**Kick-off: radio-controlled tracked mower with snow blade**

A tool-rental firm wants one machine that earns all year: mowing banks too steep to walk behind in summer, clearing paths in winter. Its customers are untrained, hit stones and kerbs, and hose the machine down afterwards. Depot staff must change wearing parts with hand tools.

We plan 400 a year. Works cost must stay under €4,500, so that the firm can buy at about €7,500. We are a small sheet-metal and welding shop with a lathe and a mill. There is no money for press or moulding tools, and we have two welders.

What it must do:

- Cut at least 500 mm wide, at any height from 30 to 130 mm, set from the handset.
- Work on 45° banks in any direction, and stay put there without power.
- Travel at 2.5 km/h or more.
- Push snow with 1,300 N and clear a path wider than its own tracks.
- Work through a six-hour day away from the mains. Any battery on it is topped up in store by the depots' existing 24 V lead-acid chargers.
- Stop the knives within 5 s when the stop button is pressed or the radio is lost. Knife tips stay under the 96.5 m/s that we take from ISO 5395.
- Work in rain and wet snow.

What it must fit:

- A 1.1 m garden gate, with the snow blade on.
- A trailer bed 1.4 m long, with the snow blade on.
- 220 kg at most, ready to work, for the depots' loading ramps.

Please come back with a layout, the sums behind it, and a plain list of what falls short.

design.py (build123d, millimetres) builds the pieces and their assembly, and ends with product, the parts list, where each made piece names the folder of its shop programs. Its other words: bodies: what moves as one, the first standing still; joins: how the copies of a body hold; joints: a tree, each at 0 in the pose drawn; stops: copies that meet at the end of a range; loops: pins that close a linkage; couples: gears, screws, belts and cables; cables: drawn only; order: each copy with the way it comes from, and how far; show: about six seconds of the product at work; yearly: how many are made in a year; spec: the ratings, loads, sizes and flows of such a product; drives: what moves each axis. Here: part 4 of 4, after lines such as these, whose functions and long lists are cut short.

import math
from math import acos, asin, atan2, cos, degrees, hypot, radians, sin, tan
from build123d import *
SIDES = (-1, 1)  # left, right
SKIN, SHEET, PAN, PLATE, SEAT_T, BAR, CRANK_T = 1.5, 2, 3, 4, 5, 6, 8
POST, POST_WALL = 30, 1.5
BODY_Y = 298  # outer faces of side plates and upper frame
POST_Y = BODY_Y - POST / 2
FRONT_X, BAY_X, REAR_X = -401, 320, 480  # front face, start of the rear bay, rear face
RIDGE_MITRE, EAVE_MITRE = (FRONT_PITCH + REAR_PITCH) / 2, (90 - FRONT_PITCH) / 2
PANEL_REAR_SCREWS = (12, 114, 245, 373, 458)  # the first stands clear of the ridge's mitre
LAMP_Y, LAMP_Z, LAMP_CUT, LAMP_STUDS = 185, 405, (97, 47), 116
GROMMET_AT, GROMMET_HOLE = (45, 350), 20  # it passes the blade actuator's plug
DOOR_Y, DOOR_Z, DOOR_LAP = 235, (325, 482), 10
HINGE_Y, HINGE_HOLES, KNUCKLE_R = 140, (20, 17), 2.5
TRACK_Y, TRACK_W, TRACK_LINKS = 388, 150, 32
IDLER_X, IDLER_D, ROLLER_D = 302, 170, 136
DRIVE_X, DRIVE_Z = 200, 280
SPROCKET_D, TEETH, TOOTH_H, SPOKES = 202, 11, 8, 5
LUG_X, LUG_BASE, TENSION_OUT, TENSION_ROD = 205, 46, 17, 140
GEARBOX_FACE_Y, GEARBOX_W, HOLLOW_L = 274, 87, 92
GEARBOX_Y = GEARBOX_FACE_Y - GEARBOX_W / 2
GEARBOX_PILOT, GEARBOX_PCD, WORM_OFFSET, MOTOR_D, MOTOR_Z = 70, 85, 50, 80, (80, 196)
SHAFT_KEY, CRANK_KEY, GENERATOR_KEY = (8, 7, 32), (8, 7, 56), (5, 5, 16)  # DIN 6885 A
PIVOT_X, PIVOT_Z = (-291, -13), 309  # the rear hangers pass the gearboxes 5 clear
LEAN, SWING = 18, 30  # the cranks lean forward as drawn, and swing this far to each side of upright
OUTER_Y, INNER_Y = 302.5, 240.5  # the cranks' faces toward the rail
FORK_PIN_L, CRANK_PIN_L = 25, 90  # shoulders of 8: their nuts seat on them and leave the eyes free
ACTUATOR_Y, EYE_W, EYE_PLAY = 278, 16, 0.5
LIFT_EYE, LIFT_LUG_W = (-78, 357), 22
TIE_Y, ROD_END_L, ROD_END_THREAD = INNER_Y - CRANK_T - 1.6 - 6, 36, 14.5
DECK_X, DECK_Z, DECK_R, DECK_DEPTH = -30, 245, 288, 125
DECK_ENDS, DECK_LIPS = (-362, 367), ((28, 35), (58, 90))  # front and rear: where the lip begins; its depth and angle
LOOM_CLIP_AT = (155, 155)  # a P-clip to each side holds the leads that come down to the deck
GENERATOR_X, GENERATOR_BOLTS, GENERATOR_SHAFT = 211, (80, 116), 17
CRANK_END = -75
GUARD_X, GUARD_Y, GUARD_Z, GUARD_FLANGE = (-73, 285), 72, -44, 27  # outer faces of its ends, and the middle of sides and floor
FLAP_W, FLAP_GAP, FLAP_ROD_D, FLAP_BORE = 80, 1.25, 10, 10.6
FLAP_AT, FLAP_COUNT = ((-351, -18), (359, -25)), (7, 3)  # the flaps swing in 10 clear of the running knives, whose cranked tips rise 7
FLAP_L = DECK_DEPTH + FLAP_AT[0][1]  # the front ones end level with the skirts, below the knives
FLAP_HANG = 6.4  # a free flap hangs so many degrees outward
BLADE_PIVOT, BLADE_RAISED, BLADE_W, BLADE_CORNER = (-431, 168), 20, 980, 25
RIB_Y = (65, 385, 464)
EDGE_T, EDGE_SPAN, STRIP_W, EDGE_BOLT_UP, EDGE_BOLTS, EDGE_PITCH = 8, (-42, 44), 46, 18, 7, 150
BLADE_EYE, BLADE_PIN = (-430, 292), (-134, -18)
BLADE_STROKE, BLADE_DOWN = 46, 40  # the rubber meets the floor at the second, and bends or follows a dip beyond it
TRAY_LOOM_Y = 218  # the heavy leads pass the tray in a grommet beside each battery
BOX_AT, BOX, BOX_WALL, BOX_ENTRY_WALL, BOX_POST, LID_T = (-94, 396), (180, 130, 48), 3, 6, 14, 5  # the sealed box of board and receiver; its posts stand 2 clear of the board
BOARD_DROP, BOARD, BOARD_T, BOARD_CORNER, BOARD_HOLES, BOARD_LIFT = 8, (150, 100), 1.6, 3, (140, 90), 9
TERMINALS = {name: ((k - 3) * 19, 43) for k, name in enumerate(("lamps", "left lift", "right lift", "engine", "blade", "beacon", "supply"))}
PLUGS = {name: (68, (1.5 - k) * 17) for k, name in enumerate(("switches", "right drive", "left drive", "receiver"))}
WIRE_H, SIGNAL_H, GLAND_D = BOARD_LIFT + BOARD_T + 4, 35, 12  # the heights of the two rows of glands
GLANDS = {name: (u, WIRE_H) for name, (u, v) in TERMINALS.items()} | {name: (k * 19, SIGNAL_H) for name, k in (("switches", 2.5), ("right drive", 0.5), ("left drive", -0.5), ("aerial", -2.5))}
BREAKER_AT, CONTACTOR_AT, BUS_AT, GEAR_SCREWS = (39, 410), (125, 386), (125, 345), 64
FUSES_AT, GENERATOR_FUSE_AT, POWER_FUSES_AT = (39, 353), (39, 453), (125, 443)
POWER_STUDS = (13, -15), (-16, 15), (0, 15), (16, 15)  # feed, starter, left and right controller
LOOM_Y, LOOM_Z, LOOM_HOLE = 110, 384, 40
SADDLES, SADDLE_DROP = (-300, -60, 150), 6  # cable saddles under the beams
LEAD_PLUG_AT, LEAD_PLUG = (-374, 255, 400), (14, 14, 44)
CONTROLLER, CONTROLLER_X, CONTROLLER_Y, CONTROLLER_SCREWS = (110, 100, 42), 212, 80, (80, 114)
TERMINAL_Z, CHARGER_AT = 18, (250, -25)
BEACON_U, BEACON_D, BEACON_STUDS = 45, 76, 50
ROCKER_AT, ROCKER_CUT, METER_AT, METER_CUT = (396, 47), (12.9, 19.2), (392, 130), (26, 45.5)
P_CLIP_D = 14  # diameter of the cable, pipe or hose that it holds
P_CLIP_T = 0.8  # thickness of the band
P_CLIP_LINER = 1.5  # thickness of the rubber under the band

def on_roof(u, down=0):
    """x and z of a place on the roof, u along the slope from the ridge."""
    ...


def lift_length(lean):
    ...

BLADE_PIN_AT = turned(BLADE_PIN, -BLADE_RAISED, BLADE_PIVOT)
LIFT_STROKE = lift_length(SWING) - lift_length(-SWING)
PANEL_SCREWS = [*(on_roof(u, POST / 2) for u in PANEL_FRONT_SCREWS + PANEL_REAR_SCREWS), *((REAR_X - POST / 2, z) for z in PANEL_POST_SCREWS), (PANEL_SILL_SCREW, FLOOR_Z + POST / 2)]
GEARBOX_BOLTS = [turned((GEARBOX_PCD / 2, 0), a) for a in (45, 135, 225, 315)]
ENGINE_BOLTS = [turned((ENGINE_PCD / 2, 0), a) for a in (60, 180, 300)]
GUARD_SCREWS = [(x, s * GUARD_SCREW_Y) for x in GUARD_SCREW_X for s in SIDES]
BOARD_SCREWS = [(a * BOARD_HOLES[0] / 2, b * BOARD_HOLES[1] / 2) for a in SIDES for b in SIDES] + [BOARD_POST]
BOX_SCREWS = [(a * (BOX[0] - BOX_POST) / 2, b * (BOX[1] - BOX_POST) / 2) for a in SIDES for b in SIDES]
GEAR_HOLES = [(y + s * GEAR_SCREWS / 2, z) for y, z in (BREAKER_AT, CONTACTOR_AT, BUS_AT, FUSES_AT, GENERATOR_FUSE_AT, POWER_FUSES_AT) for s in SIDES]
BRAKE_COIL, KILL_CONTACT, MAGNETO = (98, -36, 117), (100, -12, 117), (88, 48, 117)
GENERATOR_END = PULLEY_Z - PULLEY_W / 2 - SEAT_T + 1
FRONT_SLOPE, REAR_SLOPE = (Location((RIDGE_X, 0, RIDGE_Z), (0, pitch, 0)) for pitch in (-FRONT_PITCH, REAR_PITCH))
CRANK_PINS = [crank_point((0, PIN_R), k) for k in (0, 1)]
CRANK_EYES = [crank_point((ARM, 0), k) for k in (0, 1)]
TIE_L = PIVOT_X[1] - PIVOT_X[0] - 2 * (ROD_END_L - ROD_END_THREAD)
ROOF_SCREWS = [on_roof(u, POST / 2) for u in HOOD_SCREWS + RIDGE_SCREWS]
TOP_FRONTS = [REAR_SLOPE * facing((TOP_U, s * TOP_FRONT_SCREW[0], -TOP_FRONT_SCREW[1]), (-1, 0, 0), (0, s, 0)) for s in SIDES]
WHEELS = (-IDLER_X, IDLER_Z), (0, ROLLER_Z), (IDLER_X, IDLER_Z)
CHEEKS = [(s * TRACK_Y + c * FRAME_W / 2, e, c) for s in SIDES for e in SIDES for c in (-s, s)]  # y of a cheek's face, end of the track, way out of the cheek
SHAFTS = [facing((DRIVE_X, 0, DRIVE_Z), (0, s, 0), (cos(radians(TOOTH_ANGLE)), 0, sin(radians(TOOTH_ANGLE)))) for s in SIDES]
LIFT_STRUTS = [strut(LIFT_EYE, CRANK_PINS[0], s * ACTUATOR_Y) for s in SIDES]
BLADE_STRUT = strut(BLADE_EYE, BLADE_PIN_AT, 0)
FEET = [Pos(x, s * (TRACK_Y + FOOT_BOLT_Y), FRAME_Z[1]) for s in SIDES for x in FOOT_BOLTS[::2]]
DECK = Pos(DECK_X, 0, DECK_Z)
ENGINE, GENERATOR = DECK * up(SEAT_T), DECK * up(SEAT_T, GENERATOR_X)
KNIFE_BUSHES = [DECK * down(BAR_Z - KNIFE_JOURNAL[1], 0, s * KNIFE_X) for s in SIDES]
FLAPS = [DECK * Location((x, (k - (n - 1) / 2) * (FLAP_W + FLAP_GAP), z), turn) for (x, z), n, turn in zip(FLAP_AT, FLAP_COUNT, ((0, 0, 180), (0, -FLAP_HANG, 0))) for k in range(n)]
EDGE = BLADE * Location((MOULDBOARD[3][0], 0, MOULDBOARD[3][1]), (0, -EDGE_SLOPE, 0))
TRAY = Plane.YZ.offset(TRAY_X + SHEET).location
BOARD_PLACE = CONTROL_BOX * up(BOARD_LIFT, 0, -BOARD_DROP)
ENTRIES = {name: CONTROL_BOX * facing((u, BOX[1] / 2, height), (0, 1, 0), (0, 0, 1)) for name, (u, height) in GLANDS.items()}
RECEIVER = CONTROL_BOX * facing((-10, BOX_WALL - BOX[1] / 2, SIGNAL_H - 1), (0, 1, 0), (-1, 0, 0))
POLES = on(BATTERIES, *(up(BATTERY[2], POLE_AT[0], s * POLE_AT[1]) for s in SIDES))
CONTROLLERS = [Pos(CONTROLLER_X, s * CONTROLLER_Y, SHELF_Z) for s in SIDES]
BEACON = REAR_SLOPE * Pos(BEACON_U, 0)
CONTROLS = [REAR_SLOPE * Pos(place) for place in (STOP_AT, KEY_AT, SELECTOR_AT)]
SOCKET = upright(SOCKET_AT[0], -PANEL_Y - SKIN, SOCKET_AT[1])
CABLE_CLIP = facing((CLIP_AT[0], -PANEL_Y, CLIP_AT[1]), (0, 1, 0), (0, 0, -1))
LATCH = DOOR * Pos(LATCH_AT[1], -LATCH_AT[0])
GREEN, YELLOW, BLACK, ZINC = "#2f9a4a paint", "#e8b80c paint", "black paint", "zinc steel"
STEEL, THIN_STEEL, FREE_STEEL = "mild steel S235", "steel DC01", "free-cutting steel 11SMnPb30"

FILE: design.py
X, Y, Z = Vector(1, 0, 0), Vector(0, 1, 0), Vector(0, 0, 1)


def made(material, finish, *names):
    return {name: {"folder": name.lower().replace(" ", "_"), "material": material, "finish": finish} for name in names}


def standard(designation, *names, **more):
    return {name: {"bought": designation, **more} for name in names}


def unit(designation, material, **parts):
    """The parts of a bought unit: finish, grams and, if it has any, threads."""
    return {name.replace("_", " "): {"bought": designation, "material": material, "finish": finish, "grams": grams, **({"threads": threads} if threads else {})} for name, (finish, grams, *threads) in parts.items()}


def thread(d, start, end, at=(0, 0), male=False):
    return {"male": male, "d": d, "pitch": {3: 0.5, 4: 0.7, 5: 0.8, 6: 1, 8: 1.25, 10: 1.5, 12: 1.5, 16: 1, 22: 1.5}[d], "from": [*at, start], "to": [*at, end]}


def flange_bolt(name, length, grams):
    return unit(f"hex flange bolt M8 x {length}, class 8.8, zinc plated, DIN 6921", ZINC, **{name: (ZINC, grams, thread(8, -2.5, -length, male=True))})


def shoulder(name, length, grams):
    return unit(f"socket shoulder screw, shoulder 8 x {length}, thread M6, class 12.9, zinc flake", "steel", **{name: (ZINC, grams, thread(6, -length, -length - 11, male=True))})


def key(name, size):
    return unit("parallel key DIN6885 A {} x {} x {}, steel C45".format(*size), "steel C45", **{name: ("steel", round(math.prod(size) * 0.0075, 1))})


def c(name, *numbers):
    return [f"{name}-{number}" for number in numbers or (1,)]


def every(name, count, first=1):
    return c(name, *range(first, first + count))


def of(k, *names, **several):
    """The copies that belong to the k-th (from 0) of several like groups: one of each name, or so many."""
    return [f"{name}-{k + 1}" for name in names] + [copy for name, n in several.items() for copy in every(name.replace("_", " "), n, k * n + 1)]


def one(*names):
    return of(0, *names)


def put(copies, side=None, travel=60):
    return {"put": copies, **({"from": list(side), "travel": travel} if side else {})}


def path(copies, *moves):
    return {"put": copies, "path": [list(move) for move in moves]}


def group(name, *steps):
    return {"group": name, "steps": list(steps)}


def join(how, firsts, seconds):
    """Joins pair by pair; the shorter list is spread evenly over the longer."""
    n = max(len(firsts), len(seconds))
    return [[firsts[k * len(firsts) // n], seconds[k * len(seconds) // n], how] for k in range(n)]


def xz(point, y=0):
    return [point[0], y, point[1]]


def way(place, axis=Z):
    """The direction of one of a place's axes."""
    return (place * Pos(axis)).position - place.position


def hinge(name, parent, child, at, axis=Y, **more):
    return {"name": name, "type": "hinge", "on": parent, "moves": child, "at": list(at), "axis": list(axis), **more}


def rear_flap_meets(x, z, offset):
    """The angle, inward from where it hangs, at which a rear flap has that point of the deck at this distance from its rod's plane."""
    inward, below = FLAP_AT[1][0] - x, FLAP_AT[1][1] - z
    return FLAP_HANG + degrees(atan2(inward, below) - asin(offset / hypot(inward, below)))


def slide(name, parent, child, place, travel, axis=X, **more):
    return {"name": name, "type": "slide", "on": parent, "moves": child, "at": list(place.position), "axis": list(way(place, axis)), "range": travel, **more}


TRACK_DRIVE = "worm gearmotor size 50, 40:1, hollow shaft 25, with brushless motor 24 V 750 W 3000 rpm, IP65, Hall sensors and spring-applied brake 4 N m"
ENGINE_UNIT = "vertical-shaft petrol engine 224 cc, 4.5 kW, shaft 25 mm, 24 V starter and recoil start, spring-applied flywheel brake 6 N m held off by a 24 V solenoid, with a kill contact that earths the magneto whenever the brake is on, tank and silencer"
CONTROL_THREAD = thread(22, -10, -0.5, male=True)
BOX_THREADS = [
    *(thread(3, BOARD_LIFT, BOARD_LIFT - 6, (x, y - BOARD_DROP)) for x, y in BOARD_SCREWS),
    *(thread(4, start, end, at) for at in BOX_SCREWS for start, end in ((0, 9), (BOX[2], BOX[2] - 9))),
    *({**thread(GLAND_D, 0, 0), "from": [u, BOX[1] / 2, height], "to": [u, BOX[1] / 2 - BOX_ENTRY_WALL, height]} for u, height in GLANDS.values()),
]

pieces = {
    **made(STEEL, GREEN, "Side plate", "Rail", "Cross member", "Front post", "Left front beam", "Right front beam", "Left rear beam", "Right rear beam", "Left rear post", "Right rear post", "Sill"),
    **made(STEEL, GREEN, "Left track frame", "Right track frame", "Blade bearer", "Bridge", "Front gusset", "Rear gusset", "Tension lug", "Lift lug", "Nose lug", "Nose plate", "Pivot boss", "Shelf", "Knee", "Top lug"),
    **made(STEEL, GREEN, "Mouldboard", "Rib", "Push arm", "Blade tube", "Blade lug", "Clamp strip"),
    **made(THIN_STEEL, GREEN, "Front panel", "Floor", "Rear wall", "Door", "Hood", "Hood nose", "Top panel"),
    **made(THIN_STEEL, YELLOW, "Ridge panel", "Left side panel", "Right side panel"),
    **made(STEEL, BLACK, "Bearing cup", "Sprocket bracket", "Bracket foot", "Outer crank", "Front crank", "Rear crank", "Cross tube", "Inner pin tube", "Outer pin tube"),
    **made(STEEL, BLACK, "Deck", "Engine seat", "Front hanger", "Rear hanger", "Flap ear", "Stop tube", "Gearbox pocket"),
    **made(THIN_STEEL, BLACK, "Flap", "Belt guard", "Guard nose", "Battery strap"),
    **made("structural steel S355", ZINC, "Cutter bar"),  # plated, because paint would settle under the knives' bolts
    **made("steel C45", "blackened steel", "Knife bush"),
    **made("wear steel 450 HB", "blackened steel", "Knife"),
    **made("ductile iron", BLACK, "Idler", "Roller", "Sprocket"),
    **made(STEEL, ZINC, "Tension clip", "Nut bar"),
    **made("wear steel 450 HB", ZINC, "End washer"),  # from the knives' sheet: it spans a bore under an M10 bolt
    **made("structural steel S355", ZINC, "Pulley washer"),
    **made("galvanised steel DX51D", ZINC, "Gear tray", "Foot shim"),
    **made("steel C45", ZINC, "Axle", "Drive shaft", "Front pivot pin", "Rear pivot pin", "Hanger bush", "Blade bush", "Cutter hub"),
    **made(FREE_STEEL, ZINC, "Axle spacer", "Front flap rod", "Rear flap rod"),
    **made("aluminium 6061-T6", "aluminium", "Gearbox spacer", "Engine pulley", "Generator pulley"),
    **made("phosphor bronze", "bronze", "Guide button"),
    **made("rubber", "black rubber", "Rubber edge"),
    **made("foam", "black rubber", "Battery pad"),
    **made("FR4", "green plastic", "Control board"),
    **standard("ISO4017 M5x10", "Guard bolt"),
    **standard("ISO4017 M6x16", "Pulley bolt", "Floor bolt"),
    **standard("ISO4017 M8x8", "Button bolt", finish="blackened steel"),
    **standard("ISO4017 M8x20", "Hanger bolt"),
    **standard("ISO4017 M8x25", "Edge bolt"),
    **standard("ISO4017 M8x35", "Rear crank bolt"),
    **standard("ISO4017 M10x16", "Bar bolt"),
    **standard("ISO4017 M10x20", "Pivot bolt"),
    **standard("ISO7380 M10x20", "Shaft bolt"),
    **standard("ISO4017 M10x30", "Knife bolt"),
    **standard("ISO4017 M10x35", "Blade bolt"),
    **standard("ISO4017 M10x50", "Hub bolt"),
    **standard("ISO4762 M10x25", "Idler bolt", "Roller bolt", finish=ZINC),
    **standard("ISO7380 M5x8", "Gear screw", "Controller screw"),
    **standard("ISO7380 M5x10", "Hinge screw"),
    **standard("ISO7380 M5x12", "Loom screw"),
    **standard("ISO7380 M4x8", "Box screw"),
    **standard("ISO7380 M4x12", "Clip screw", "Lid screw"),
    **standard("ISO7380 M6x16", "Flap screw"),
    **standard("ISO7380 M6x20", "Panel screw", "Top screw", finish="blackened steel"),
    **standard("ISO7045 M3x6", "Board screw"),
    **standard("ISO7045 M3x10", "Socket screw"),
    **standard("ISO4032 M8", "Tension nut", "Jam nut"),
    **standard("ISO10511 M3", "Socket nut"),
    **standard("ISO10511 M4", "Clip nut"),
    **standard("ISO7040 M5", "Lamp nut", "Hinge nut", "Loom nut"),
    **standard("ISO7040 M6", "Fork nut", "Pin nut", "Floor nut"),
    **standard("ISO7040 M8", "Crank nut", "Edge nut"),
    **standard("ISO7040 M10", "Knife nut", "Blade nut"),
    **standard("ISO7089 M6", "Fork washer", "Pin washer"),
    **standard("ISO7089 M8", "Button washer", "Crank washer"),
    **standard(f"ROD M8x{TENSION_ROD}", "Tension rod"),
    **standard(f"ROD M8x{TIE_L:g}", "Tie rod"),
    **standard("BEARING 6204-2RS", "Wheel bearing inner", "Wheel bearing outer"),
    **standard("CLINCH M5", "Clinch nut", "Shelf nut"),
    **flange_bolt("Foot bolt", 20, 17),
    **flange_bolt("Seat bolt", 20, 17),
    **flange_bolt("Generator bolt", 30, 20),
    **flange_bolt("Gearbox bolt", 35, 22),
    **key("Shaft key", SHAFT_KEY),
    **key("Crank key", CRANK_KEY),
    **key("Generator key", GENERATOR_KEY),
    **shoulder("Fork screw", FORK_PIN_L, 17),
    **shoulder("Front crank bolt", CRANK_PIN_L, 43),
    **unit("self-aligning ball bearing 2205-2RS, 25 x 52 x 18, sealed", "steel", Shaft_bearing_inner=("steel", 90), Shaft_bearing_outer=("steel", 73)),
    **unit("hex flange nut M8, class 8, serrated, zinc plated, DIN 6923", ZINC, Foot_nut=(ZINC, 7.5, thread(8, 0, 8))),
    **unit("snap-in blanking plug for a 20 mm hole, 5 mm panel", "PA6", Bracket_plug=("black plastic", 0.7)),
    **unit("square weld nut M8, DIN 928", "steel", Weld_nut=(GREEN, 6, thread(8, 0, 6.5))),
    **unit("large or penny washer ISO7093 M10, 30 x 2.5, zinc steel", ZINC, Roller_washer=(ZINC, 12)),
    **unit("heavy washer DIN 7349 M10, 25 x 4, hardened, zinc steel", ZINC, Knife_washer=(ZINC, 12.7)),
    **unit("blind rivet nut M6, flat head, sheet 0.5-3, steel", ZINC, **dict.fromkeys(("Rivet_nut", "Top_nut"), (ZINC, 4.3, thread(6, -7.5, -14)))),
    **unit("bore circlip DIN 472 47 x 1.75, groove 49.5 x 1.85", "spring steel", Circlip=("blackened steel", 6.5)),
    **unit("flanged composite bush 16 x 18 x 17, flange 24", "steel", Pivot_bush=("bronze", 8.3)),
    **unit("female rod end M8, right-hand, bore 8, 10 kN", ZINC, Rod_end=(ZINC, 33, thread(8, -ROD_END_L, 16 - ROD_END_L)), Rod_end_ball=("chrome", 10)),
    **unit("stepped butt hinge 50 x 56 x 1.2, step 2, steel", ZINC, Hinge_fixed_leaf=(ZINC, 17), Hinge_moving_leaf=(ZINC, 13)),
    **unit("quarter-turn wing latch 16 mm, cranked cam, grip 4", "zinc", Latch_barrel=("chrome", 8, thread(16, 0, -10, male=True)), Latch_wing=("chrome", 22), Latch_cam=(ZINC, 8), Latch_nut=(ZINC, 2, thread(16, 0, 2.5))),
    **unit("nylon cable clip for 6 mm, M4", "PA6", Cable_clip=("black plastic", 0.6)),
    **unit("P-clip 14 mm, band 12 wide, rubber-lined steel, M5", ZINC, Loom_clip=(ZINC, 6.3)),
    **unit("P-clip 14 mm, band 12 wide, rubber-lined steel, M5", "rubber", Loom_liner=("black rubber", 1.5)),
    **unit("rubber track 150 x 60 x 32 with steel cords", "rubber", Track=("#2b2e36 rubber", 9500)),
    **unit("cogged V-belt AX, 13 x 8, inside length 710", "rubber", **{"V-belt": ("black rubber", 80)}),
    **unit("split rubber grommet for a 20 mm hole, 20 x 6, 2 mm panel", "rubber", Grommet=("black rubber", 2.5)),
    **unit("rubber grommet for a 40 mm hole, 40 x 32, 3 mm panel", "rubber", Loom_grommet=("black rubber", 7)),
    **unit("rubber grommet for a 40 mm hole, 40 x 32, 2 mm panel", "rubber", Tray_grommet=("black rubber", 6)),
    **unit("push-on rubber cap for a battery terminal 14 x 14", "rubber", Pole_cap=("black rubber", 2)),
    **unit("self-adhesive saddle for a 5 mm cable", "PA6", Cable_saddle=("black plastic", 1)),
    **unit("sealed two-pole inline plug and socket, 14 A", "PA6", Lead_plug=("white plastic", 8)),
    **unit(TRACK_DRIVE, "aluminium and steel", Gearbox=(BLACK, 3100, *(thread(8, s * GEARBOX_W / 2, s * (GEARBOX_W / 2 - 14), at) for at in GEARBOX_BOLTS for s in SIDES)), Track_motor=(BLACK, 3800), Hollow_shaft=("steel", 520)),
    # The actuators are ordered with their strokes, because their end switches are the only stops
    **unit(f"electric linear actuator 24 V, 1500 N, 7 mm/s, 2.5 A, stroke {LIFT_STROKE:.0f}, self-locking, with end switches", "aluminium and steel", Lift_actuator=("aluminium", 800), Lift_rod=("chrome", 200)),
    **unit(f"electric linear actuator 24 V, 4000 N, 4 mm/s, 4 A, stroke {BLADE_STROKE}, self-locking to 6000 N, with end switches", "aluminium and steel", Blade_actuator=("aluminium", 950), Blade_rod=("chrome", 220)),
    **unit(ENGINE_UNIT, "aluminium and steel", Engine_block=("#55585c paint", 8700, *(thread(8, 0, 15, at) for at in ENGINE_BOLTS)), Engine_cowl=("black plastic", 1800), Silencer=(BLACK, 1100), Oil_cap=("#f07818 plastic", 20), Crankshaft=("steel", 1500, thread(10, CRANK_END - SEAT_T, CRANK_END - SEAT_T + 30))),
    **unit("permanent-magnet generator 28 V 2000 W at 4700 rpm, on sealed ball bearings, with rectifier and regulator", "aluminium and steel", Generator=("aluminium", 3300), Generator_shaft=("steel", 1300, thread(6, GENERATOR_END, GENERATOR_END + 18))),
    **unit("sealed lead-acid battery 12 V 24 Ah, 181 x 77 x 170", "ABS", Battery=("black plastic", 6300)),
    **unit("brushless motor controller 24 V 40 A, limited to 60 A peak, potted, IP67, with sealed keyed plugs, Hall inputs, servo pulse input, brake output", "aluminium", Motor_controller=("aluminium", 550)),
    **unit("lead-acid battery charger 24 V 3 A", "ABS", Charger=("#1e9cd0 plastic", 600)),
    **unit("circuit breaker and main switch 48 V 150 A, surface mount, with terminal boots", "PA6", Breaker=("black plastic", 150)),
    **unit("sealed contactor 24 V coil 5 W, 150 A, with terminal boots", "PA6", Contactor=("black plastic", 330)),
    **unit("bus bar 150 A, three M6 studs, with terminal boots", "brass and PA6", Bus_bar=("black plastic", 70)),
    **unit("sealed fuse box, three separate ways with blade fuses of 15, 3 and 10 A", "PA6", Fuse_box=("black plastic", 50)),
    **unit("holder with bolt-down fuse 32 V 100 A, with terminal boots", "PA6", Generator_fuse=("black plastic", 40)),
    **unit("holder with one feed and three bolt-down fuses 32 V 60 A, slow, with terminal boots", "PA6", Power_fuses=("black plastic", 110)),
    **unit("enclosure IP65 180 x 130 x 53 with sealed lid, brass inserts and tapped cable entries", "PC", Control_box=("grey plastic", 260, *BOX_THREADS), Box_lid=("grey plastic", 125)),
    **unit("cable gland M12 x 1.5, IP68, for 3 to 6.5 mm", "PA6", Gland=("black plastic", 3.5, thread(GLAND_D, 0, -8, male=True))),
    **unit("radio receiver 2.4 GHz, 10 channels, 5 V, serial output with failsafe, aerial on a lead, sold paired with its transmitter", "ABS", Receiver=("black plastic", 18)),  # the transmitter is packed loose
    **unit("LED warning beacon 24 V 3 W, amber, two M5 studs", "PC", Beacon_base=("black plastic", 60, *(thread(5, 0, -12, (0, s * BEACON_STUDS / 2), True) for s in SIDES)), Beacon_lens=("#ff8a10 plastic", 45)),
    **unit("flush LED work lamp 24 V 10 W, two M5 studs", "aluminium", Lamp=(BLACK, 170, *(thread(5, 0, -12, (s * LAMP_STUDS / 2, 0), True) for s in SIDES)), Lamp_lens=("clear", 15)),
    **unit("charging socket 24 V 10 A with hinged cover", "PA6", Charge_socket=("#f08070 plastic", 20), Socket_cover=("#f6d8d0 plastic", 4)),
    **unit("emergency stop mushroom 40 mm on a yellow plate, 22 mm hole, twist release, NC contact", "PA6", Stop_body=("#e8b80c plastic", 16, CONTROL_THREAD), Stop_head=("red plastic", 14), Stop_contacts=("grey plastic", 25)),
    **unit("key switch 22 mm, off and on", "zinc", Key_switch=("black plastic", 45, CONTROL_THREAD), Key_contacts=("grey plastic", 25)),
    **unit("selector switch 22 mm, spring return, engine start", "PA6", Selector=("black plastic", 25, CONTROL_THREAD), Selector_contacts=("grey plastic", 25)),
    **unit("fixing ring M22 x 1.5", "PA6", Control_nut=("grey plastic", 4, thread(22, 0, 6))),
    **unit("snap-in rocker switch 21 x 15, 24 V 6 A, IP65", "PA6", Rocker_switch=("red plastic", 4)),
    **unit("snap-in panel voltmeter 5 to 30 V, IP65", "ABS", Voltmeter=("black plastic", 18)),
}
for name in ("V-belt", "Grommet", "Loom grommet", "Tray grommet", "Loom liner", "Circlip"):
    pieces[name]["flexible"] = True
pieces["Charger"]["prop"] = True

bodies, joints, stops, loops, couples, joins, order = {"frame": []}, [], [], [], [], [], []
HANDS = [(k, s, hand) for k, (s, hand) in enumerate(zip(SIDES, ("left", "right")))]
PANEL_COUNT, SCREW_COUNT = len(PANEL_SCREWS), len(PANEL_SCREWS + ROOF_SCREWS)
FRONT_UP, REAR_UP, KEY_WAY = way(FRONT_SLOPE), way(REAR_SLOPE), way(SHAFTS[0], X)


# The chassis is welded in a jig and coated; then it gets its rivet nuts and bushes
order += [put(every("Cross member", 2)), put(every("Rail", 2), Z), put(one("Floor"), X)]
joins += join("weld", every("Nose lug", 2), one("Nose plate")) + join("weld", one("Nose plate", "Front panel"), one("Cross member")) + join("weld", one("Floor", "Shelf"), c("Cross member", 2)) + join("weld", one("Floor"), one("Rear wall"))
joins += join("press", every("Shelf nut", 8), one("Shelf"))
for k, s, hand in HANDS:
    plate, rail_k, post, sill_k, bridge_k = of(k, "Side plate", "Rail", "Front post", "Sill", "Bridge")
    front_beam, rear_beam, rear_post, frame = (f"{hand.capitalize()} {name}-1" for name in ("front beam", "rear beam", "rear post", "track frame"))
    lugs, gussets, bosses, bearer, weld_nuts = of(k, Tension_lug=4), of(k, "Front gusset", "Rear gusset"), of(k, Pivot_boss=2), *of(k, "Blade bearer"), of(k, Weld_nut=2)
    order += [put([plate], s * Y), put(bosses, s * Y, 80), put([bearer], s * Y), put([bridge_k], s * Y), put([frame], s * Y), put(weld_nuts, -Z, 100), put(gussets, Z), put(lugs[1::2], s * Y), put(lugs[::2], -Z, 100)]
    order += [put([post, sill_k, *of(k, Lift_lug=2)], Z), put([rear_post], Z), put([front_beam], Z), put([rear_beam], Z), put(of(k, "Top lug"), -s * Y), put(of(k, "Knee"), -Z)]
    seams = {
        plate: [rail_k, bridge_k, bearer, *every("Cross member", 2), *gussets, *bosses, *of(k, "Knee")],
        "Cross member-2": of(k, "Knee"),
        rail_k: ["Cross member-1", *bosses, *of(k, Lift_lug=2)],
        bridge_k: [frame, bearer, *gussets],
        bearer: gussets[:1],
        frame: lugs + weld_nuts,
        post: ["Cross member-1", "Front panel-1", front_beam],
        rear_beam: [front_beam, rear_post, *of(k, "Top lug")],
        sill_k: [rear_post, "Cross member-2", "Floor-1"],
        rear_post: ["Rear wall-1"],
    }
    joins += [[other, piece, "weld"] for piece, others in seams.items() for other in others]
    joins += join("crimp", of(k, Rivet_nut=SCREW_COUNT), [front_beam, *[rear_beam] * len(PANEL_REAR_SCREWS), rear_post, rear_post, sill_k, *[front_beam] * 3, rear_beam])
order += [put(one("Nose plate", "Front panel"), -X), put(every("Nose lug", 2), -X), group("shelf", put(one("Shelf")), put(every("Shelf nut", 8), -Z)), put(["@shelf"], -X), put(one("Rear wall"), X)]
for k, s, hand in HANDS:
    nuts, bushes = of(k, Rivet_nut=SCREW_COUNT), of(k, Pivot_bush=4)
    order += [put(nuts[:PANEL_COUNT] + bushes[1::2], s * Y, 30), path(nuts[PANEL_COUNT:], -30 * s * Y, 300 * Z), put(bushes[::2] + of(k, "Guide button"), -s * Y, 30), put(of(k, "Button washer"), s * Y), put(of(k, "Button bolt"), s * Y)]
    order += [put(of(k, "Loom grommet"), -X, 30), put(of(k, Cable_saddle=3), -Z, 30)]
    joins += join("press", bushes, of(k, Pivot_boss=2)) + join("glue", of(k, Cable_saddle=3), [f"{hand.capitalize()} {'front' if u < 0 else 'rear'} beam-1" for u in SADDLES])

# Lamps and roof panels go on while their screws are free
joins += join("weld", one("Hood nose"), one("Hood"))
order += [put(of(0, Lamp=2, Lamp_lens=2) + one("Grommet"), -X, 40), path(every("Lamp nut", 4), 40 * X, 300 * Z), path(every("Lead plug", 2), 40 * X, 300 * Z)]
order += [group("hood", put(one("Hood")), put(one("Hood nose"), -X)), put(["@hood"], FRONT_UP, 100)]
order += [group("ridge", put(one("Ridge panel")), put(one("Beacon base", "Beacon lens"), REAR_UP), put(c("Lamp nut", 5, 6), -REAR_UP)), put(["@ridge"], Z)]
order += [path(of(k, Panel_screw=SCREW_COUNT)[PANEL_COUNT:], -30 * s * Y, -600 * Z) for k, s, hand in HANDS]

# Track drives
for k, s, hand in HANDS:
    out, keys = s * Y, of(k, Shaft_key=2)
    bodies[f"{hand} sprocket"] = of(k, "Hollow shaft", "Drive shaft", "Sprocket", "Shaft bearing inner", Shaft_key=2, End_washer=2, Shaft_bolt=2)
    joints.append(hinge(f"{hand} drive", "frame", f"{hand} sprocket", (DRIVE_X, s * TRACK_Y, DRIVE_Z), -Y))
    order += [put(of(k, "Gearbox spacer"), -out, 30), path(of(k, "Gearbox", "Track motor", "Hollow shaft"), -5 * out, -6 * X, -400 * Z), put(of(k, Gearbox_bolt=4), out)]
    order += [group(f"{hand} shaft", put(of(k, "Drive shaft")), put(keys, KEY_WAY, 15)), put([f"@{hand} shaft"], out, 250), put(of(2 * k, "End washer"), -out, 20), put(of(2 * k, "Shaft bolt"), -out, 25)]

# Deck lift: two parallelograms, tied across by the yoke
LIFT_RANGE = [lift_length(lean) - lift_length(LEAN) for lean in (-SWING, SWING)]
bodies["yoke"] = one("Cross tube")
joints += [hinge("yoke", "frame", "yoke", xz((PIVOT_X[0], PIVOT_Z))), hinge("deck", "yoke", "deck", xz(CRANK_EYES[0]))]
order += [group("yoke", put(one("Cross tube")), *(put(of(k, name), s * Y, 90) for k, s, hand in HANDS for name in ("Front crank", "Inner pin tube", "Outer pin tube", "Outer crank"))), path(["@yoke"], 40 * Z, 700 * Y)]
for k, s, hand in HANDS:
    out, crank, tie, case, rod = s * Y, f"{hand} rear crank", f"{hand} tie rod", f"{hand} lift actuator", f"{hand} lift rod"
    front_set, rear_set = (of(2 * k + n, "Pivot bolt", "Crank washer", "Rod end ball", "Hanger bush", "Hanger bolt") for n in (0, 1))
    bodies["yoke"] += of(k, "Outer crank", "Front crank", "Inner pin tube", "Outer pin tube", "Front pivot pin", "Front crank bolt", "Pin washer", "Pin nut") + front_set
    bodies |= {crank: of(k, "Rear crank", "Rear pivot pin", "Rear crank bolt", "Crank nut") + rear_set, tie: of(k, "Tie rod", Rod_end=2, Jam_nut=2), case: of(k, "Lift actuator"), rod: of(k, "Lift rod")}
    joints += [hinge(crank, "frame", crank, xz((PIVOT_X[1], PIVOT_Z), s * INNER_Y)), hinge(tie, "yoke", tie, xz(CRANK_PINS[0], s * TIE_Y)), hinge(case, "frame", case, xz(LIFT_EYE, s * ACTUATOR_Y))]
    joints.append(slide(f"{hand} lift", case, rod, LIFT_STRUTS[k][0], LIFT_RANGE))
    loops += [{"between": pair, "at": xz(point, s * y), "axis": list(Y)} for pair, point, y in (([rod, "yoke"], CRANK_PINS[0], ACTUATOR_Y), ([tie, crank], CRANK_PINS[1], TIE_Y))]
    loops.append({"between": ["deck", crank], "type": "slot", "at": xz(CRANK_EYES[1], s * INNER_Y), "axis": list(Y), "along": list(X)})
    joins += join("weld", of(k, "Front crank", "Outer crank"), one("Cross tube")) + join("weld", of(k, "Inner pin tube", "Outer pin tube"), of(k, "Front crank", "Outer crank"))
    order += [put(of(k, "Front pivot pin", "Rear pivot pin"), out, 80), put(of(k, "Rear crank"), -out), put(of(k, Pivot_bolt=2), -out)]

# The deck is built up with engine, generator and cutter, and goes in from below
bodies["deck"] = one("Deck", "Engine seat", "Front flap rod", "Rear flap rod", "Engine block", "Engine cowl", "Silencer", "Oil cap", "Generator", "V-belt", "Belt guard", "Guard nose", "Stop tube")
bodies["deck"] += of(0, Front_hanger=2, Rear_hanger=2, Flap_ear=2, Gearbox_pocket=2, Loom_clip=2, Loom_liner=2, Loom_screw=2, Loom_nut=2, Flap_screw=4, Seat_bolt=3, Generator_bolt=4, Nut_bar=2, Guard_bolt=len(GUARD_SCREWS))

bodies["cutter"] = one("Crankshaft", "Crank key", "Engine pulley", "Cutter hub", "Cutter bar", "Hub bolt") + c("End washer", 5) + of(0, Bar_bolt=2, Knife_bush=2, Knife_bolt=2, Knife_washer=2, Knife_nut=2)
bodies["generator rotor"] = one("Generator shaft", "Generator key", "Generator pulley", "Pulley washer", "Pulley bolt")
joints += [hinge("cutter", "deck", "cutter", DECK.position, -Z), hinge("generator", "deck", "generator rotor", GENERATOR.position, -Z)]
couples.append({"follows": "generator", "drive": "cutter", "between": one("Generator pulley", "Engine pulley"), "belt": "V-belt-1"})
for k, place in enumerate(KNIFE_BUSHES):
    bodies[f"knife {k + 1}"] = of(k, "Knife")
    joints.append(hinge(f"knife {k + 1}", "cutter", f"knife {k + 1}", place.position, Z, slack=True))
# Grass pushes the leading flaps in, and their weight shuts them. Outward, the front ones stay shut, and the rear ones open to a chute
# that points at the ground, with their edge still below the knives
FRONT_IN = 90 + degrees(asin((-PAN - FLAP_AT[0][1]) / hypot(FLAP_L, FLAP_BORE / 2 + SHEET)) - atan2(FLAP_BORE / 2 + SHEET, FLAP_L))
REAR_IN = rear_flap_meets(GUARD_X[1] - 2 * SKIN, GUARD_Z + 1.5 * SKIN, FLAP_BORE / 2 + SHEET + 2 * SKIN)
REAR_OUT = rear_flap_meets(DECK_ENDS[1] + PAN, -DECK_LIPS[1][0], FLAP_BORE / 2)
for k, place in enumerate(FLAPS):
    name, ends = f"flap {k + 1}", {0: "Stop tube-1", -FRONT_IN: "Deck-1"} if k < FLAP_COUNT[0] else {REAR_IN: "Belt guard-1", REAR_OUT: "Deck-1"}
    bodies[name] = of(k, "Flap")
    joints.append(hinge(name, "deck", name, place.position, range=sorted(ends), holds_by="load"))
    stops += [{"joint": name, "at": angle, "between": [*of(k, "Flap"), stop]} for angle, stop in ends.items()]
joins += join("weld", of(0, "Engine seat", "Stop tube", Front_hanger=2, Rear_hanger=2, Flap_ear=2, Gearbox_pocket=2), one("Deck"))
order += [
    group("front flaps", put(one("Front flap rod")), put(every("Flap", FLAP_COUNT[0]), Y, 600)),
    group("rear flaps", put(one("Rear flap rod")), put(every("Flap", FLAP_COUNT[1], FLAP_COUNT[0] + 1), Y, 260)),
    group("engine", put(one("Engine block", "Engine cowl", "Silencer", "Oil cap", "Crankshaft")), put(one("Crank key"), X, 15)),
    group("generator", put(one("Generator", "Generator shaft")), put(one("Generator key"), X, 15)),
    group("cutter", put(one("Cutter hub")), put(one("Cutter bar"), -Z), put(of(0, Bar_bolt=2, Knife=2), -Z), put(every("Knife bush", 2), -Z), put(every("Knife bolt", 2), -Z), put(every("Knife washer", 2), Z), put(every("Knife nut", 2), Z)),
    group(
        "deck",
        put(one("Deck")),
        put(of(0, "Engine seat", Front_hanger=2, Rear_hanger=2, Gearbox_pocket=2), Z),
        put(of(0, "Stop tube", Flap_ear=2), -Z, 140),
        *(put(of(k, "Loom clip", "Loom liner"), Z) for k in (0, 1)),
        put(every("Loom screw", 2), Z),
        put(every("Loom nut", 2), -Z),
        path(["@front flaps"], 20 * X, -140 * Z),
        put(["@rear flaps"], -Z, 140),
        put(c("Flap screw", 1, 3), -Y, 20),
        put(c("Flap screw", 2, 4), Y, 20),
        put(["@generator"], Z),
        put(["@engine"], Z, 220),
        put(every("Seat bolt", 3) + every("Nut bar", 2), -Z),
        put(every("Generator bolt", 4), Z, 140),
        put(one("Engine pulley", "Generator pulley"), -Z, 140),
        {"put": one("V-belt"), "in_place": "wound"},  # an endless belt, laid on with the generator slid in
        put(one("Pulley washer"), -Z),
        put(one("Pulley bolt"), -Z),
        put(one("Belt guard", "Guard nose"), -Z, 140),
        put(every("Guard bolt", len(GUARD_SCREWS)), -Z),
        put(["@cutter"], -Z, 100),
        put(c("End washer", 5), -Z),
        put(one("Hub bolt"), -Z, 70),
    ),
    put(["@deck"], -Z, 560),
]
for k, s, hand in HANDS:
    out, ends, balls, nuts = s * Y, of(k, Rod_end=2), of(k, Rod_end_ball=2), of(k, Jam_nut=2)
    order += [put(of(k, Hanger_bush=2), out, 250), put(of(k, Hanger_bolt=2), out, 250)]
    order += [{**path(of(k, "Lift actuator", "Lift rod"), 40 * X, 200 * out), "turn": {"at": xz(CRANK_PINS[0]), "axis": list(Y), "angle": -10}}]
    order += [put(of(k, "Fork screw"), out, 200), *(path(of(k, name), -15 * out, 85 * Z, 250 * out) for name in ("Fork washer", "Fork nut"))]
    order += [group(f"{hand} tie rod", put(of(k, "Tie rod")), *(put(part, e * X, 30) for n, e in enumerate(SIDES) for part in ([nuts[n]], [ends[n], balls[n]])))]
    order += [put(of(k, "Front crank bolt", "Rear crank bolt"), out, 250), *(path(parts, -off * out, 25 * X, 85 * Z, 300 * out) for parts, off in ((of(k, Crank_washer=2), 31), ([f"@{hand} tie rod"], 29), (of(k, "Pin washer", "Crank nut"), 17), (of(k, "Pin nut"), 15)))]

# Electrics, door and side panels
bodies |= {"stop head": one("Stop head"), "door": of(0, "Door", "Latch barrel", "Latch nut", Hinge_moving_leaf=2) + of(1, Hinge_screw=4, Hinge_nut=4), "door latch": one("Latch wing", "Latch cam")}
joints += [
    slide("emergency stop", "frame", "stop head", CONTROLS[0], [0, 5], -Z, holds_by=one("Stop head", "Stop body")),
    hinge("door", "frame", "door", (REAR_X + 2 * SHEET + KNUCKLE_R, 0, DOOR_Z[0]), range=[0, 176], after={"door latch": 90}, holds_by="hand"),
    hinge("door latch", "door", "door latch", LATCH.position, X, range=[0, 90], holds_by=one("Latch wing", "Latch barrel")),
]
joins += join("press", every("Clinch nut", len(GEAR_HOLES)), one("Gear tray")) + join("glue", one("Receiver") + every("Battery pad", 2), one("Control box", "Battery strap", "Gear tray"))  # self-adhesive
joins += join("snap", one("Rocker switch", "Voltmeter"), one("Top panel")) + join("rests", one("Charger"), every("Motor controller", 2)) + join("press", every("Pole cap", 4), every("Battery", 2))
joins += join("crimp", every("Top nut", 2), one("Top panel"))
order += [
    group("box", put(one("Control box")), put(one("Control board"), X), put(of(0, "Receiver", Board_screw=len(BOARD_SCREWS)), X), put(every("Gland", len(GLANDS)), Z, 20), put(one("Box lid"), X), put(every("Lid screw", 4), X)),
    group(
        "tray",
        put(one("Gear tray")),
        put(every("Clinch nut", len(GEAR_HOLES)) + c("Battery pad", 2), -X),
        put(one("Breaker", "Contactor", "Bus bar", "Fuse box", "Generator fuse", "Power fuses") + every("Tray grommet", 2), X),
        put(every("Gear screw", len(GEAR_HOLES)), X),
        put(["@box"], X),
        put(every("Box screw", 4), -X),
    ),
    group("strap", put(one("Battery strap")), put(one("Battery pad"), -Z)),
    *(put([part], Z, 350) for part in (*every("Battery", 2), "@tray")),
    put(["@strap"], Z, 350),
    put(every("Floor bolt", 4) + every("Pole cap", 4), Z, 350),
    put(every("Floor nut", 4), -Z),
    put(every("Motor controller", 2), Z, 220),
    put(every("Controller screw", 8), Z, 220),
    put(one("Charger"), Z, 180),
    group("door", put(one("Door")), put(of(0, "Latch barrel", "Latch wing", Hinge_fixed_leaf=2, Hinge_moving_leaf=2), X), put(of(1, Hinge_screw=4), X), put(of(1, Hinge_nut=4) + one("Latch nut"), -X)),
    put(["@door"], X),
    put(every("Hinge screw", 4), X),
    path(every("Hinge nut", 4) + one("Latch cam"), -12 * X, 300 * Z),
    group(
        "controls",
        put(one("Top panel")),
        put(every("Top nut", 2), X, 20),
        put(one("Stop body", "Stop head", "Key switch", "Selector", "Rocker switch", "Voltmeter"), REAR_UP),
        put(every("Control nut", 3), -REAR_UP),
        put(one("Stop contacts", "Key contacts", "Selector contacts"), -REAR_UP),
    ),
    put(["@controls"], Z, 120),
    path(c("Top screw", 1, 2), 30 * way(TOP_FRONTS[0]), 100 * Z),
    put(c("Top screw", 3, 4), X),
    group("left panel", put(one("Left side panel")), put(one("Charge socket", "Socket cover", "Clip screw"), -Y), put(every("Socket screw", 2), -Y), put(of(0, "Cable clip", Socket_nut=2), Y), put(one("Clip nut"), Y)),
    put(["@left panel"], -Y, 200),
    put(one("Right side panel"), Y, 200),
    *(put(of(k, Panel_screw=SCREW_COUNT)[:PANEL_COUNT], s * Y, 200) for k, s, hand in HANDS),
]

# The idlers slide in their slots to be set, as the generator does; set and bolted, they have no joint
for k, s, hand in HANDS:
    out = s * Y
    order += [put(of(k, "Sprocket"), out, 120), put(of(k, "Shaft bearing inner", "Shaft bearing outer"), out), put(of(2 * k + 1, "End washer"), out), put(of(2 * k + 1, "Shaft bolt"), out)]
    joins += join("press", of(k, "Sprocket", "Shaft bearing inner"), of(k, "Drive shaft"))
    for n, (name, wheel_copy, centre) in enumerate(zip(("front idler", "roller", "rear idler"), (f"Idler-{2 * k + 1}", f"Roller-{k + 1}", f"Idler-{2 * k + 2}"), WHEELS), 3 * k):
        name, inner, outer = f"{hand} {name}", of(n, Wheel_bearing_inner=2), of(n, Wheel_bearing_outer=2)
        bodies[name] = [wheel_copy, *outer, *of(n, "Circlip")]
        joints.append(hinge(name, "frame", name, xz(centre, s * TRACK_Y), -Y))
        if centre[0]:  # the track wraps the idlers; the roller only stands on it
            couples.append({"follows": name, "drive": f"{hand} drive", "between": [wheel_copy, f"Sprocket-{k + 1}"], "belt": f"Track-{k + 1}"})
        joins += join("press", outer, [wheel_copy])
        order += [group(name, put([wheel_copy]), *(put(list(rings), out) for rings in zip(inner, outer)), put(of(n, "Circlip"), out), put(of(n, "Axle"), -out, 80), put(of(n, "Axle spacer"), out)), put([f"@{name}"], -Z, 150)]
    for n, side in enumerate((-out, out), 2 * k):
        order += [put(of(n, "Roller washer"), side, 20), put(of(n, "Roller bolt"), side, 28)]
    for n, (y, e, side) in enumerate(CHEEKS[4 * k:4 * k + 4], 4 * k):
        near, far = of(n, Tension_nut=2)
        order += [group(f"tensioner {n + 1}", put(of(n, "Tension clip")), put(of(n, "Tension rod"), -e * X, 10), put([near], -e * X, 90)), put([f"@tensioner {n + 1}"], e * X, 70), put([far], -e * X, 62), put(of(n, "Idler bolt"), side * Y, 28)]
        joins += join("weld", of(n, "Tension rod"), of(n, "Tension clip"))
    order += [group(f"{hand} bracket", put(of(k, "Sprocket bracket")), put(of(k, "Bearing cup", "Bracket foot"), -out)), put(of(k, "Foot shim"), out), put([f"@{hand} bracket"], out, 80)]
    order += [put(of(k, Foot_bolt=2), Z, 40), put(of(len(FEET) + k, "Foot bolt"), -Z, 100), path(of(k, "Foot nut"), 15 * Z, 100 * out), put(of(k, "Bracket plug"), out, 20)]
    order += [{"put": of(k, "Track"), "in_place": "wound"}]  # an endless track, levered on with the idlers slid in
    joins += join("weld", of(k, "Bearing cup", "Bracket foot"), of(k, "Sprocket bracket")) + join("snap", of(k, "Bracket plug"), of(k, "Sprocket bracket"))

# Snow blade
RIBS = 2 * len(RIB_Y)
bodies["blade"] = of(0, "Mouldboard", "Blade tube", "Rubber edge", "Clamp strip", Rib=RIBS, Push_arm=2, Blade_lug=2, Edge_bolt=EDGE_BOLTS, Edge_nut=EDGE_BOLTS, Blade_bush=2, Blade_bolt=2, Blade_nut=2)
bodies["blade"] += of(3, "Fork screw", "Fork washer", "Fork nut")
bodies |= {"blade actuator": one("Blade actuator"), "blade rod": one("Blade rod")}
joints += [hinge("blade pivot", "frame", "blade", xz(BLADE_PIVOT)), hinge("blade actuator", "frame", "blade actuator", xz(BLADE_EYE)), slide("blade", "blade actuator", "blade rod", BLADE_STRUT[0], [0, BLADE_STROKE])]
loops.append({"between": ["blade rod", "blade"], "at": xz(BLADE_PIN_AT), "axis": list(Y)})
joins += join("weld", of(0, Rib=RIBS, Push_arm=2, Blade_lug=2), one("Blade tube")) + join("weld", every("Rib", RIBS), one("Mouldboard"))
order += [
    group(
        "blade",
        put(one("Blade tube")),
        put(every("Blade lug", 2), X - Z),
        *(put([part], s * Y, 450) for k, s, hand in HANDS for ribs in [of(k, Rib=len(RIB_Y))] for part in (ribs[0], *of(k, "Push arm"), *ribs[1:])),
        put(one("Mouldboard"), -X),
        *(put(parts, -way(EDGE), 30) for parts in (one("Rubber edge"), one("Clamp strip"), every("Edge bolt", EDGE_BOLTS))),
        put(every("Edge nut", EDGE_BOLTS), way(EDGE), 15),
    ),
    put(one("Blade actuator", "Blade rod"), way(BLADE_STRUT[0], X), 40),
    path(c("Fork screw", 3), -46 * Y, -100 * X),
    put(["@blade"], -X, 100),
    *(put(part, side * Y, 40) for k, s, hand in HANDS for part, side in ((of(k, "Blade bush"), s), (of(k, "Blade bolt"), s), (of(k, "Blade nut"), -s))),
    path(c("Fork screw", 4), -46 * Y, -300 * Z),
    put(c("Fork washer", 3, 4), Y, 15),
    put(c("Fork nut", 3, 4), Y, 15),
]

# Every screw without a lock nut is set with medium thread locker; only those that turn with a shaft are listed
joins += join("glue", every("Shaft bolt", 4), every("Drive shaft", 2)) + join("glue", one("Hub bolt", "Pulley bolt"), one("Crankshaft", "Generator shaft")) + join("glue", every("Bar bolt", 2), one("Cutter hub"))

# Rails
#   Battery 24 V: two 12 V 24 Ah in series. The generator (28 V, 71 A, on a 100 A fuse) and the charging socket (10 A fuse) lie on the battery's side
#     of the 150 A breaker, which is the main switch: opening it takes the supply from all below, and the engine stops. The return is the bus bar.
#   Control 24 V, 0.2 A: breaker, 3 A fuse, key switch, stop button, contactor coil. The stop button drops the contactor, and with it all below.
#   Drive 24 V, 150 A contactor: both motor controllers (37 A rated, 60 A peak each) and the starter (60 A), each on a slow 60 A fuse of its own,
#     and, on a 15 A fuse, the voltmeter and the control board (13 A at most).
#   5 V, 0.1 A: regulator on the control board, for its processor and the receiver.
#   Cross-sections: battery and main leads up to the fuses 25 mm2, generator 16 mm2, starter, controllers and each motor phase 10 mm2.
# Drivers
#   Track motors: a controller each, by three phase leads and a cable for Hall sensors and brake; the board sends each controller a servo pulse.
#     The brakes (0.9 A each) close whenever their controller is at rest or without power.
#   Lift actuators (2.5 A each, together) and blade actuator (4 A): a pair of 10 A reversing relays and a fuse each on the board; their end switches are built in.
#   Lamps (0.9 A) and beacon (0.2 A): low-side switches on the board.
#   Engine, by one four-core lead: whenever the board is without power or the radio is lost, one relay earths the magneto and a second, the run relay,
#     drops the brake solenoid (0.8 A), so that the flywheel brake stops the knives within 3 s. The brake's lever closes the engine's own kill contact, which
#     earths the magneto too: the engine fires only while the solenoid is fed, and no single open core leaves it running. The starter solenoid (1.5 A) is earthed,
#     and gets its plus through the run relay and a start relay in series: a lead that chafes through to the frame blows a fuse and starts nothing.
#   Light switch and start selector: inputs of the board, by one three-core lead that runs on from the first to the second. Each gland seals on one round lead.


def cable(d, colour, *corners, to=()):
    """A lead along straight runs with rounded corners. to: a moving body and the last corners, which ride on it."""
    points = [("frame", Vector(corner)) for corner in corners] + [(to[0], Vector(corner)) for corner in to[1:]]
    runs = [b - a for (_, a), (_, b) in zip(points, points[1:])]
    room = [run.length * (0.95 if k in (0, len(runs) - 1) else 0.48) for k, run in enumerate(runs)]
    through = [(*points[0], runs[0])]
    for k, (body, corner) in enumerate(points[1:-1]):
        cut = min(5 * d * max(tan(radians(runs[k].get_angle(runs[k + 1])) / 2), 0.3), room[k], room[k + 1])
        through += [(body, corner + run.normalized() * cut * e, run) for run, e in zip(runs[k:], SIDES)]
    through.append((*points[-1], runs[-1]))
    return {"d": d, "finish": f"{colour} rubber", "through": [[body, list(point), list(run.normalized())] for body, point, run in through]}


def spot(place, *point):
    return (place * Pos(*point)).position


def stud(unit_at, y, z, height):
    return spot(TRAY, unit_at[0] + y, unit_at[1] + z, height + 5)


def lead_out(point, *moves):
    """A terminal and the first corners from it."""
    return [point + sum(moves[:k], Vector()) for k in range(len(moves) + 1)]


def terminal(name, z):
    """From one of the board's terminal blocks through its gland up to that height."""
    start = spot(BOARD_PLACE, TERMINALS[name][0], TERMINALS[name][1] + 4, WIRE_H - BOARD_LIFT)
    return lead_out(start, (z - start.Z) * Z)


def plug(name):
    return lead_out(spot(BOARD_PLACE, *PLUGS[name], BOARD_T + 7), (SIGNAL_H - BOARD_LIFT - BOARD_T - 7) * X)


def signal(name, z):
    """Through one of the upper row of glands up to that height."""
    entry = ENTRIES[name].position
    return entry - 22 * Z, (entry.X, entry.Y, z)


def over_batteries(name, z, x):
    start, top = terminal(name, z)
    return start, top, (x, top.Y, z)


def contact(control, y=0, drop=18):
    return lead_out(spot(CONTROLS[control], 0, y, -40), -drop * REAR_UP)


def inlet(k, y, x):
    """The last corners into a motor controller's plug."""
    end = spot(CONTROLLERS[k], CONTROLLER[0] / 2 + 6, y, TERMINAL_Z)
    return (x, end.Y, end.Z), end


def under_beam(s):
    """From the battery bay through the saddles under a beam, down into the plug by the front post."""
    drop, (x, y, z) = POST + SADDLE_DROP, LEAD_PLUG_AT
    return (306, s * POST_Y, 500), *(xz(on_roof(u, drop), s * POST_Y) for u in (240, drop * tan(radians(RIDGE_MITRE)), -360)), (x, s * y, 455), (x, s * y, z)


def from_plug(s):
    x, y, z = LEAD_PLUG_AT
    return (x, s * y, z), (x, s * y, GROMMET_AT[1])


def past_tray(s, dy, dz, rear, front):
    """Through one of the tray's grommets, between corners at these two x."""
    return [(x, s * (TRAY_LOOM_Y + dy), LOOM_Z + dz) for x in (rear, front)]


def loom(s, dy, dz, x):
    """Through one of the shelf's grommets, to the top of the loop that follows the deck down."""
    return (x, s * (LOOM_Y + dy), LOOM_Z + dz), (255, s * (LOOM_Y + dy), LOOM_Z + dz), (LOOP_X - dz, s * (LOOM_CLIP_AT[1] + dy), LOOM_Z + dz)


def bight(s, dy, dz, riser, *ends):
    """The foot of that loop, through the clip on the deck, up at riser, and the last corners."""
    y, z = s * (LOOM_CLIP_AT[1] + dy), DECK_Z + P_CLIP_D / 2 + P_CLIP_LINER + P_CLIP_T - dz
    return "deck", (LOOP_X - dz, y, z), (riser, y, z), *ends[::-1]


def gland(case, reach=25):
    return spot(case, 5 - reach, 0, 49), spot(case, 5, 0, 49)


BREAKER_IN, BREAKER_OUT = (stud(BREAKER_AT, y, 18, 30) for y in (-13, 13))
CONTACTOR_IN, CONTACTOR_OUT = (stud(CONTACTOR_AT, y, 8, 42) for y in (-13, 13))
BUS = [stud(BUS_AT, y, 0, 16) for y in (-16, 0, 16)]
FUSE_IN, FUSE_OUT = ([stud(FUSES_AT, y, z, 18) for y in (-16, 0, 16)] for z in (11, -11))  # board, control, charging
GENERATOR_OUT, GENERATOR_IN = (stud(GENERATOR_FUSE_AT, y, 0, 16) for y in (-13, 13))
POWER_IN, STARTER_OUT, LEFT_OUT, RIGHT_OUT = (stud(POWER_FUSES_AT, y, z, 14) for y, z in POWER_STUDS)
LOOP_X, RISER_X = 80, DECK_X + GENERATOR_X  # the leads to the deck hang down at the first, with slack for its whole travel, and rise again at the second
SUPPLY = Vector(425, 6, 385)  # where the cores of the board's supply lead part
MINUS, LINK_A, LINK_B, PLUS = (spot(pole, 0, 0, 4.5) for pole in POLES)
SOLENOID, REGULATOR = spot(ENGINE, 90, -132, 80), spot(GENERATOR, 0, 77, 90)
CHARGER_END, CORD_Y, PLUG_END = Vector(CHARGER_AT[0], CHARGER_AT[1] - 100, 510), -BODY_Y - 7, (12, -330, 360)

cables = [
    cable(9, "black", LINK_A, LINK_B),
    cable(9, "red", *lead_out(PLUS, 32 * Z), (375, BREAKER_IN.Y, 498.5), *lead_out(BREAKER_IN, 70.5 * Z)[::-1]),
    cable(9, "black", *lead_out(MINUS, 32 * Z), (345, -211, 498.5), *past_tray(-1, -7, 0, 436, 345)[::-1], (436, -211, 316), (436, 70, 316), *lead_out(BUS[0], -20 * Y - 20 * Z)[::-1]),
    cable(9, "red", BREAKER_OUT + 3 * X, CONTACTOR_IN + 3 * X),
    cable(9, "red", CONTACTOR_OUT + 4 * X, *lead_out(POWER_IN, 32 * X)[::-1]),
    cable(6, "red", RIGHT_OUT, (438, 222.5, 455), *past_tray(1, 4.5, 8, 438, 305), *inlet(1, 32, 305)),
    cable(6, "red", *lead_out(LEFT_OUT, 24 * X), (446, 213.5, 446), *past_tray(1, -4.5, 8, 446, 313), *inlet(0, 32, 313)),
    cable(6, "black", BUS[2] - 3 * Z, (436, 222.5, 333), *past_tray(1, 4.5, -8, 436, 298), (298, 96, 340), *inlet(1, 16, 298)),
    cable(6, "black", BUS[2] + 3 * Z, *past_tray(1, -4.5, -8, 434, 306), (306, -64, 350), *inlet(0, 16, 306)),
    cable(7, "red", GENERATOR_OUT + 6 * X, BREAKER_IN + 6 * X),
    cable(7, "red", *lead_out(GENERATOR_IN, 28 * X), (452, 110, 438), (456, 227, 438), *past_tray(1, 9, 0, 456, 305), *loom(1, 3.5, 0, 305), to=bight(1, 3.5, 0, RISER_X + 10, *lead_out(REGULATOR + 10 * X, 60 * Y))),
    cable(7, "black", *lead_out(BUS[1], 26 * X), *past_tray(1, -9, 0, 450, 312.5), *loom(1, -3.5, 0, 312.5), to=bight(1, -3.5, 0, RISER_X - 10, *lead_out(REGULATOR - 10 * X, 53 * Y))),
    cable(6, "red", *lead_out(STARTER_OUT, 44 * X), (466, 95, 318), (466, -224, 318), *past_tray(-1, 6, 5, 466, 305), *loom(-1, 3.1, -1.8, 305), to=bight(-1, 3.1, -1.8, RISER_X - 7, *lead_out(SOLENOID - 6 * Y - 10 * Z, 114 * X))),
    cable(6, "black", *lead_out(BUS[0], 26 * X), (450, 20, 312), (450, -224, 312), *past_tray(-1, 6, -5, 450, 312), *loom(-1, -3.1, -1.8, 312), to=bight(-1, -3.1, -1.8, RISER_X - 7, *lead_out(SOLENOID + 2 * Y - 10 * Z, 114 * X))),
    cable(6, "black", *over_batteries("engine", 508, 308), *loom(-1, 0, 3.6, 308), to=bight(-1, 0, 3.6, RISER_X, *lead_out(SOLENOID, 121 * X))),
    cable(4, "black", to=("deck", *lead_out(SOLENOID + 8 * Y + 15 * Z, 40 * X), *lead_out(spot(ENGINE, *BRAKE_COIL) + 14 * X, 18 * X)[::-1])),
    cable(3, "black", to=("deck", *lead_out(spot(ENGINE, *KILL_CONTACT) + 11 * Y + 4 * X, 14 * Y), *lead_out(spot(ENGINE, *MAGNETO) - 11 * Y + 6 * X, -14 * Y)[::-1])),
    *(cable(6, "black", *lead_out(spot(CONTROLLERS[k], x - 2, s * 54, TERMINAL_Z), 14 * s * Y), *lead_out(Vector(242 + x, s * (GEARBOX_Y - MOTOR_D / 2), 454), -14 * s * Y)[::-1]) for k, s, hand in HANDS for x in (-10, 0, 10)),
    *(cable(5, "grey", *lead_out(spot(CONTROLLERS[k], -25, s * 54, TERMINAL_Z), 16 * s * Y), (205, s * 168, 468), *lead_out(Vector(245, s * (GEARBOX_Y - MOTOR_D / 2), 468), -22 * s * Y)[::-1]) for k, s, hand in HANDS),
    *(cable(3, "grey", *plug(f"{hand} drive"), *signal(f"{hand} drive", 494), (304, ENTRIES[f"{hand} drive"].position.Y, 476), *inlet(k, -30, 304)) for k, s, hand in HANDS),
    *(cable(5, "black", *over_batteries(f"{hand} lift", 504, 314), (308, s * 240, 500), (308, s * 279, 460), (308, s * 279, 408), (60, s * 281, 408), to=(f"{hand} lift actuator", *gland(LIFT_STRUTS[k][0]))) for k, s, hand in HANDS),
    cable(5, "black", *over_batteries("blade", 504, 306), *under_beam(1)),
    cable(5, "black", *from_plug(1), (-378, *GROMMET_AT), (-420, *GROMMET_AT), to=("blade actuator", *gland(BLADE_STRUT[0], 20))),
    cable(5, "black", *over_batteries("lamps", 504, 306), *under_beam(-1)),
    cable(5, "black", *from_plug(-1), (-386, -LAMP_Y - 20, GROMMET_AT[1]), (-386, -LAMP_Y - 20, LAMP_Z - 23)),
    cable(5, "black", (-386, 20 - LAMP_Y, LAMP_Z + 23), (-388, 20 - LAMP_Y, 460), (-388, LAMP_Y - 20, 460), (-386, LAMP_Y - 20, LAMP_Z + 23)),
    cable(4, "black", *over_batteries("beacon", 500, 330), (312, -140, 508), (130, -140, 530), *lead_out(BEACON.position, -28 * REAR_UP)[::-1]),
    cable(3.5, "red", *lead_out(BREAKER_OUT, 14 * X - 8 * Z), *lead_out(FUSE_IN[1], 26 * X + 8 * Z)[::-1]),
    cable(2.5, "red", *lead_out(FUSE_OUT[1], 44 * X), (470, 180, 350), (470, 198, 460), *contact(1, -8, 12)[::-1]),
    cable(2.5, "red", *contact(1, 8), (430, 190, 464), *contact(0, 8)[::-1]),
    cable(2.5, "red", *contact(0, -8), *lead_out(spot(TRAY, CONTACTOR_AT[0], CONTACTOR_AT[1] + 25, 34), 24 * Z)[::-1]),
    cable(2.5, "black", spot(TRAY, CONTACTOR_AT[0], CONTACTOR_AT[1] - 25, 21), BUS[1]),
    cable(4, "red", *lead_out(CONTACTOR_OUT, 8 * X - 22 * Z), *lead_out(FUSE_IN[0], 32 * X + 20 * Z)[::-1]),
    cable(3, "red", *lead_out(FUSE_OUT[0], -17 * Y), SUPPLY),
    cable(3, "black", *lead_out(BUS[0], 12 * X - 20 * Y + 20 * Z), (439, SUPPLY.Y, 373), SUPPLY),
    cable(6, "black", SUPPLY, (SUPPLY.X, SUPPLY.Y, 500), *terminal("supply", 500)[::-1]),
    cable(3, "grey", *lead_out(spot(REAR_SLOPE, *METER_AT, -18), -30 * REAR_UP), (430, SUPPLY.Y, 478), SUPPLY),
    cable(4, "grey", *plug("switches"), *signal("switches", 498), (440, -14, 496), *lead_out(spot(REAR_SLOPE, ROCKER_AT[0], ROCKER_AT[1] - 3.5, -17), -26 * REAR_UP)[::-1]),
    cable(3, "grey", *lead_out(spot(REAR_SLOPE, ROCKER_AT[0], ROCKER_AT[1] + 3.5, -17), -24 * REAR_UP), (412, 100, 486), (438, 170, 466), *contact(2, 0, 14)[::-1]),
    cable(3, "grey", *plug("receiver"), *lead_out(spot(RECEIVER, -23.5, 0, 8), 20 * Y)[::-1]),
    cable(3, "black", *lead_out(spot(RECEIVER, 23.5, 0, 8), -14 * Y), *signal("aerial", 496), (310, -195, 496), (310, -195, 540)),  # the aerial, out of the steel bay
    cable(3, "black", *lead_out(spot(SOCKET, 13.7, -4, -14), 26 * X), *lead_out(MINUS, -36 * Y + 6 * Z)[::-1]),
    cable(3, "red", *lead_out(spot(SOCKET, 13.7, 4, -14), 26 * X), *(spot(CABLE_CLIP, 10, y, 4.2) for y in (20, -19)), (442, -250, 466), (462, -228, 430), (457, -200, 328), *lead_out(FUSE_OUT[2], 31 * X - 14 * Z)[::-1]),
    cable(3.5, "red", *lead_out(BREAKER_IN, 18 * X - 8 * Z), *lead_out(FUSE_IN[2], 30 * X + 8 * Z)[::-1]),
    cable(6, "black", *lead_out(CHARGER_END, -45 * Y), (310, -225, 565), (165, CORD_Y, 595), (112, CORD_Y, 496), (164, CORD_Y, 420), (120, -325, 394), (50, -328, 380), PLUG_END),
    cable(16, "black", PLUG_END, (-30, -332, 338)),
    cable(5, "black", *lead_out(CHARGER_END + 200 * Y, 45 * Y), (175, 125, 492), (175, 70, 492)),
    cable(16, "black", (175, 70, 492), (175, 30, 492)),
]


def travel(left, right):
    return {f"{hand} {name}": turn * ratio for hand, turn in (("left", left), ("right", right)) for name, ratio in (("drive", 1), ("roller", SPROCKET_D / ROLLER_D))}


product = {
    "name": "Radio-controlled tracked hybrid mower with snow blade",
    "yearly": 400,
    "pieces": pieces,
    "bodies": bodies,
    "joins": joins,
    "joints": joints,
    "stops": stops,
    "loops": loops,
    "couples": couples,
    "cables": cables,
    "drives": [
        *({"joint": f"{hand} drive", "by": of(k, "Gearbox", "Hollow shaft"), "rated": 68, "peak": 110, "speed": 450, "brake": True} for k, s, hand in HANDS),
        # The actuators have no brake of their own: their screws lock themselves
        *({"joint": f"{hand} lift", "by": of(k, "Lift actuator", "Lift rod"), "rated": 1500, "peak": 1500, "speed": 7, "brake": True} for k, s, hand in HANDS),
        {"joint": "blade", "by": one("Blade actuator", "Blade rod"), "rated": 4000, "peak": 4000, "speed": 4, "brake": True},
        {"joint": "cutter", "by": one("Engine block", "Crankshaft"), "rated": 13, "peak": 14, "speed": 2800 * 6, "brake": True},
    ],
    "order": order,
    "show": [
        {"move": {"left lift": LIFT_RANGE[0], "right lift": LIFT_RANGE[0], "cutter": 720}, "seconds": 1.5},
        {"move": {**travel(360, 360), "cutter": 2160}, "seconds": 1.5, "steady": True},
        {"move": {"left lift": LIFT_RANGE[1], "right lift": LIFT_RANGE[1], "blade": BLADE_DOWN, "cutter": 2880}, "seconds": 1.5},
        {"move": travel(720, 720), "seconds": 1.2, "steady": True},
        {"move": {**travel(900, 540), "blade": 0}, "seconds": 1.2},
    ],
    "spec": {
        "grams": 183000,
        "volts": 24,
        "watts": 1500,
        "loads": [  # what the tracks can push, ahead and in a turn, and a gearmotor's peak
            {"on": "Mouldboard-1", "newtons": 1300, "way": [1, 0, 0]},
            {"on": "Blade tube-1", "newtons": 460, "way": [0, 1, 0]},
            {"joint": "left drive", "newton_metres": 110},
        ],
    },
}
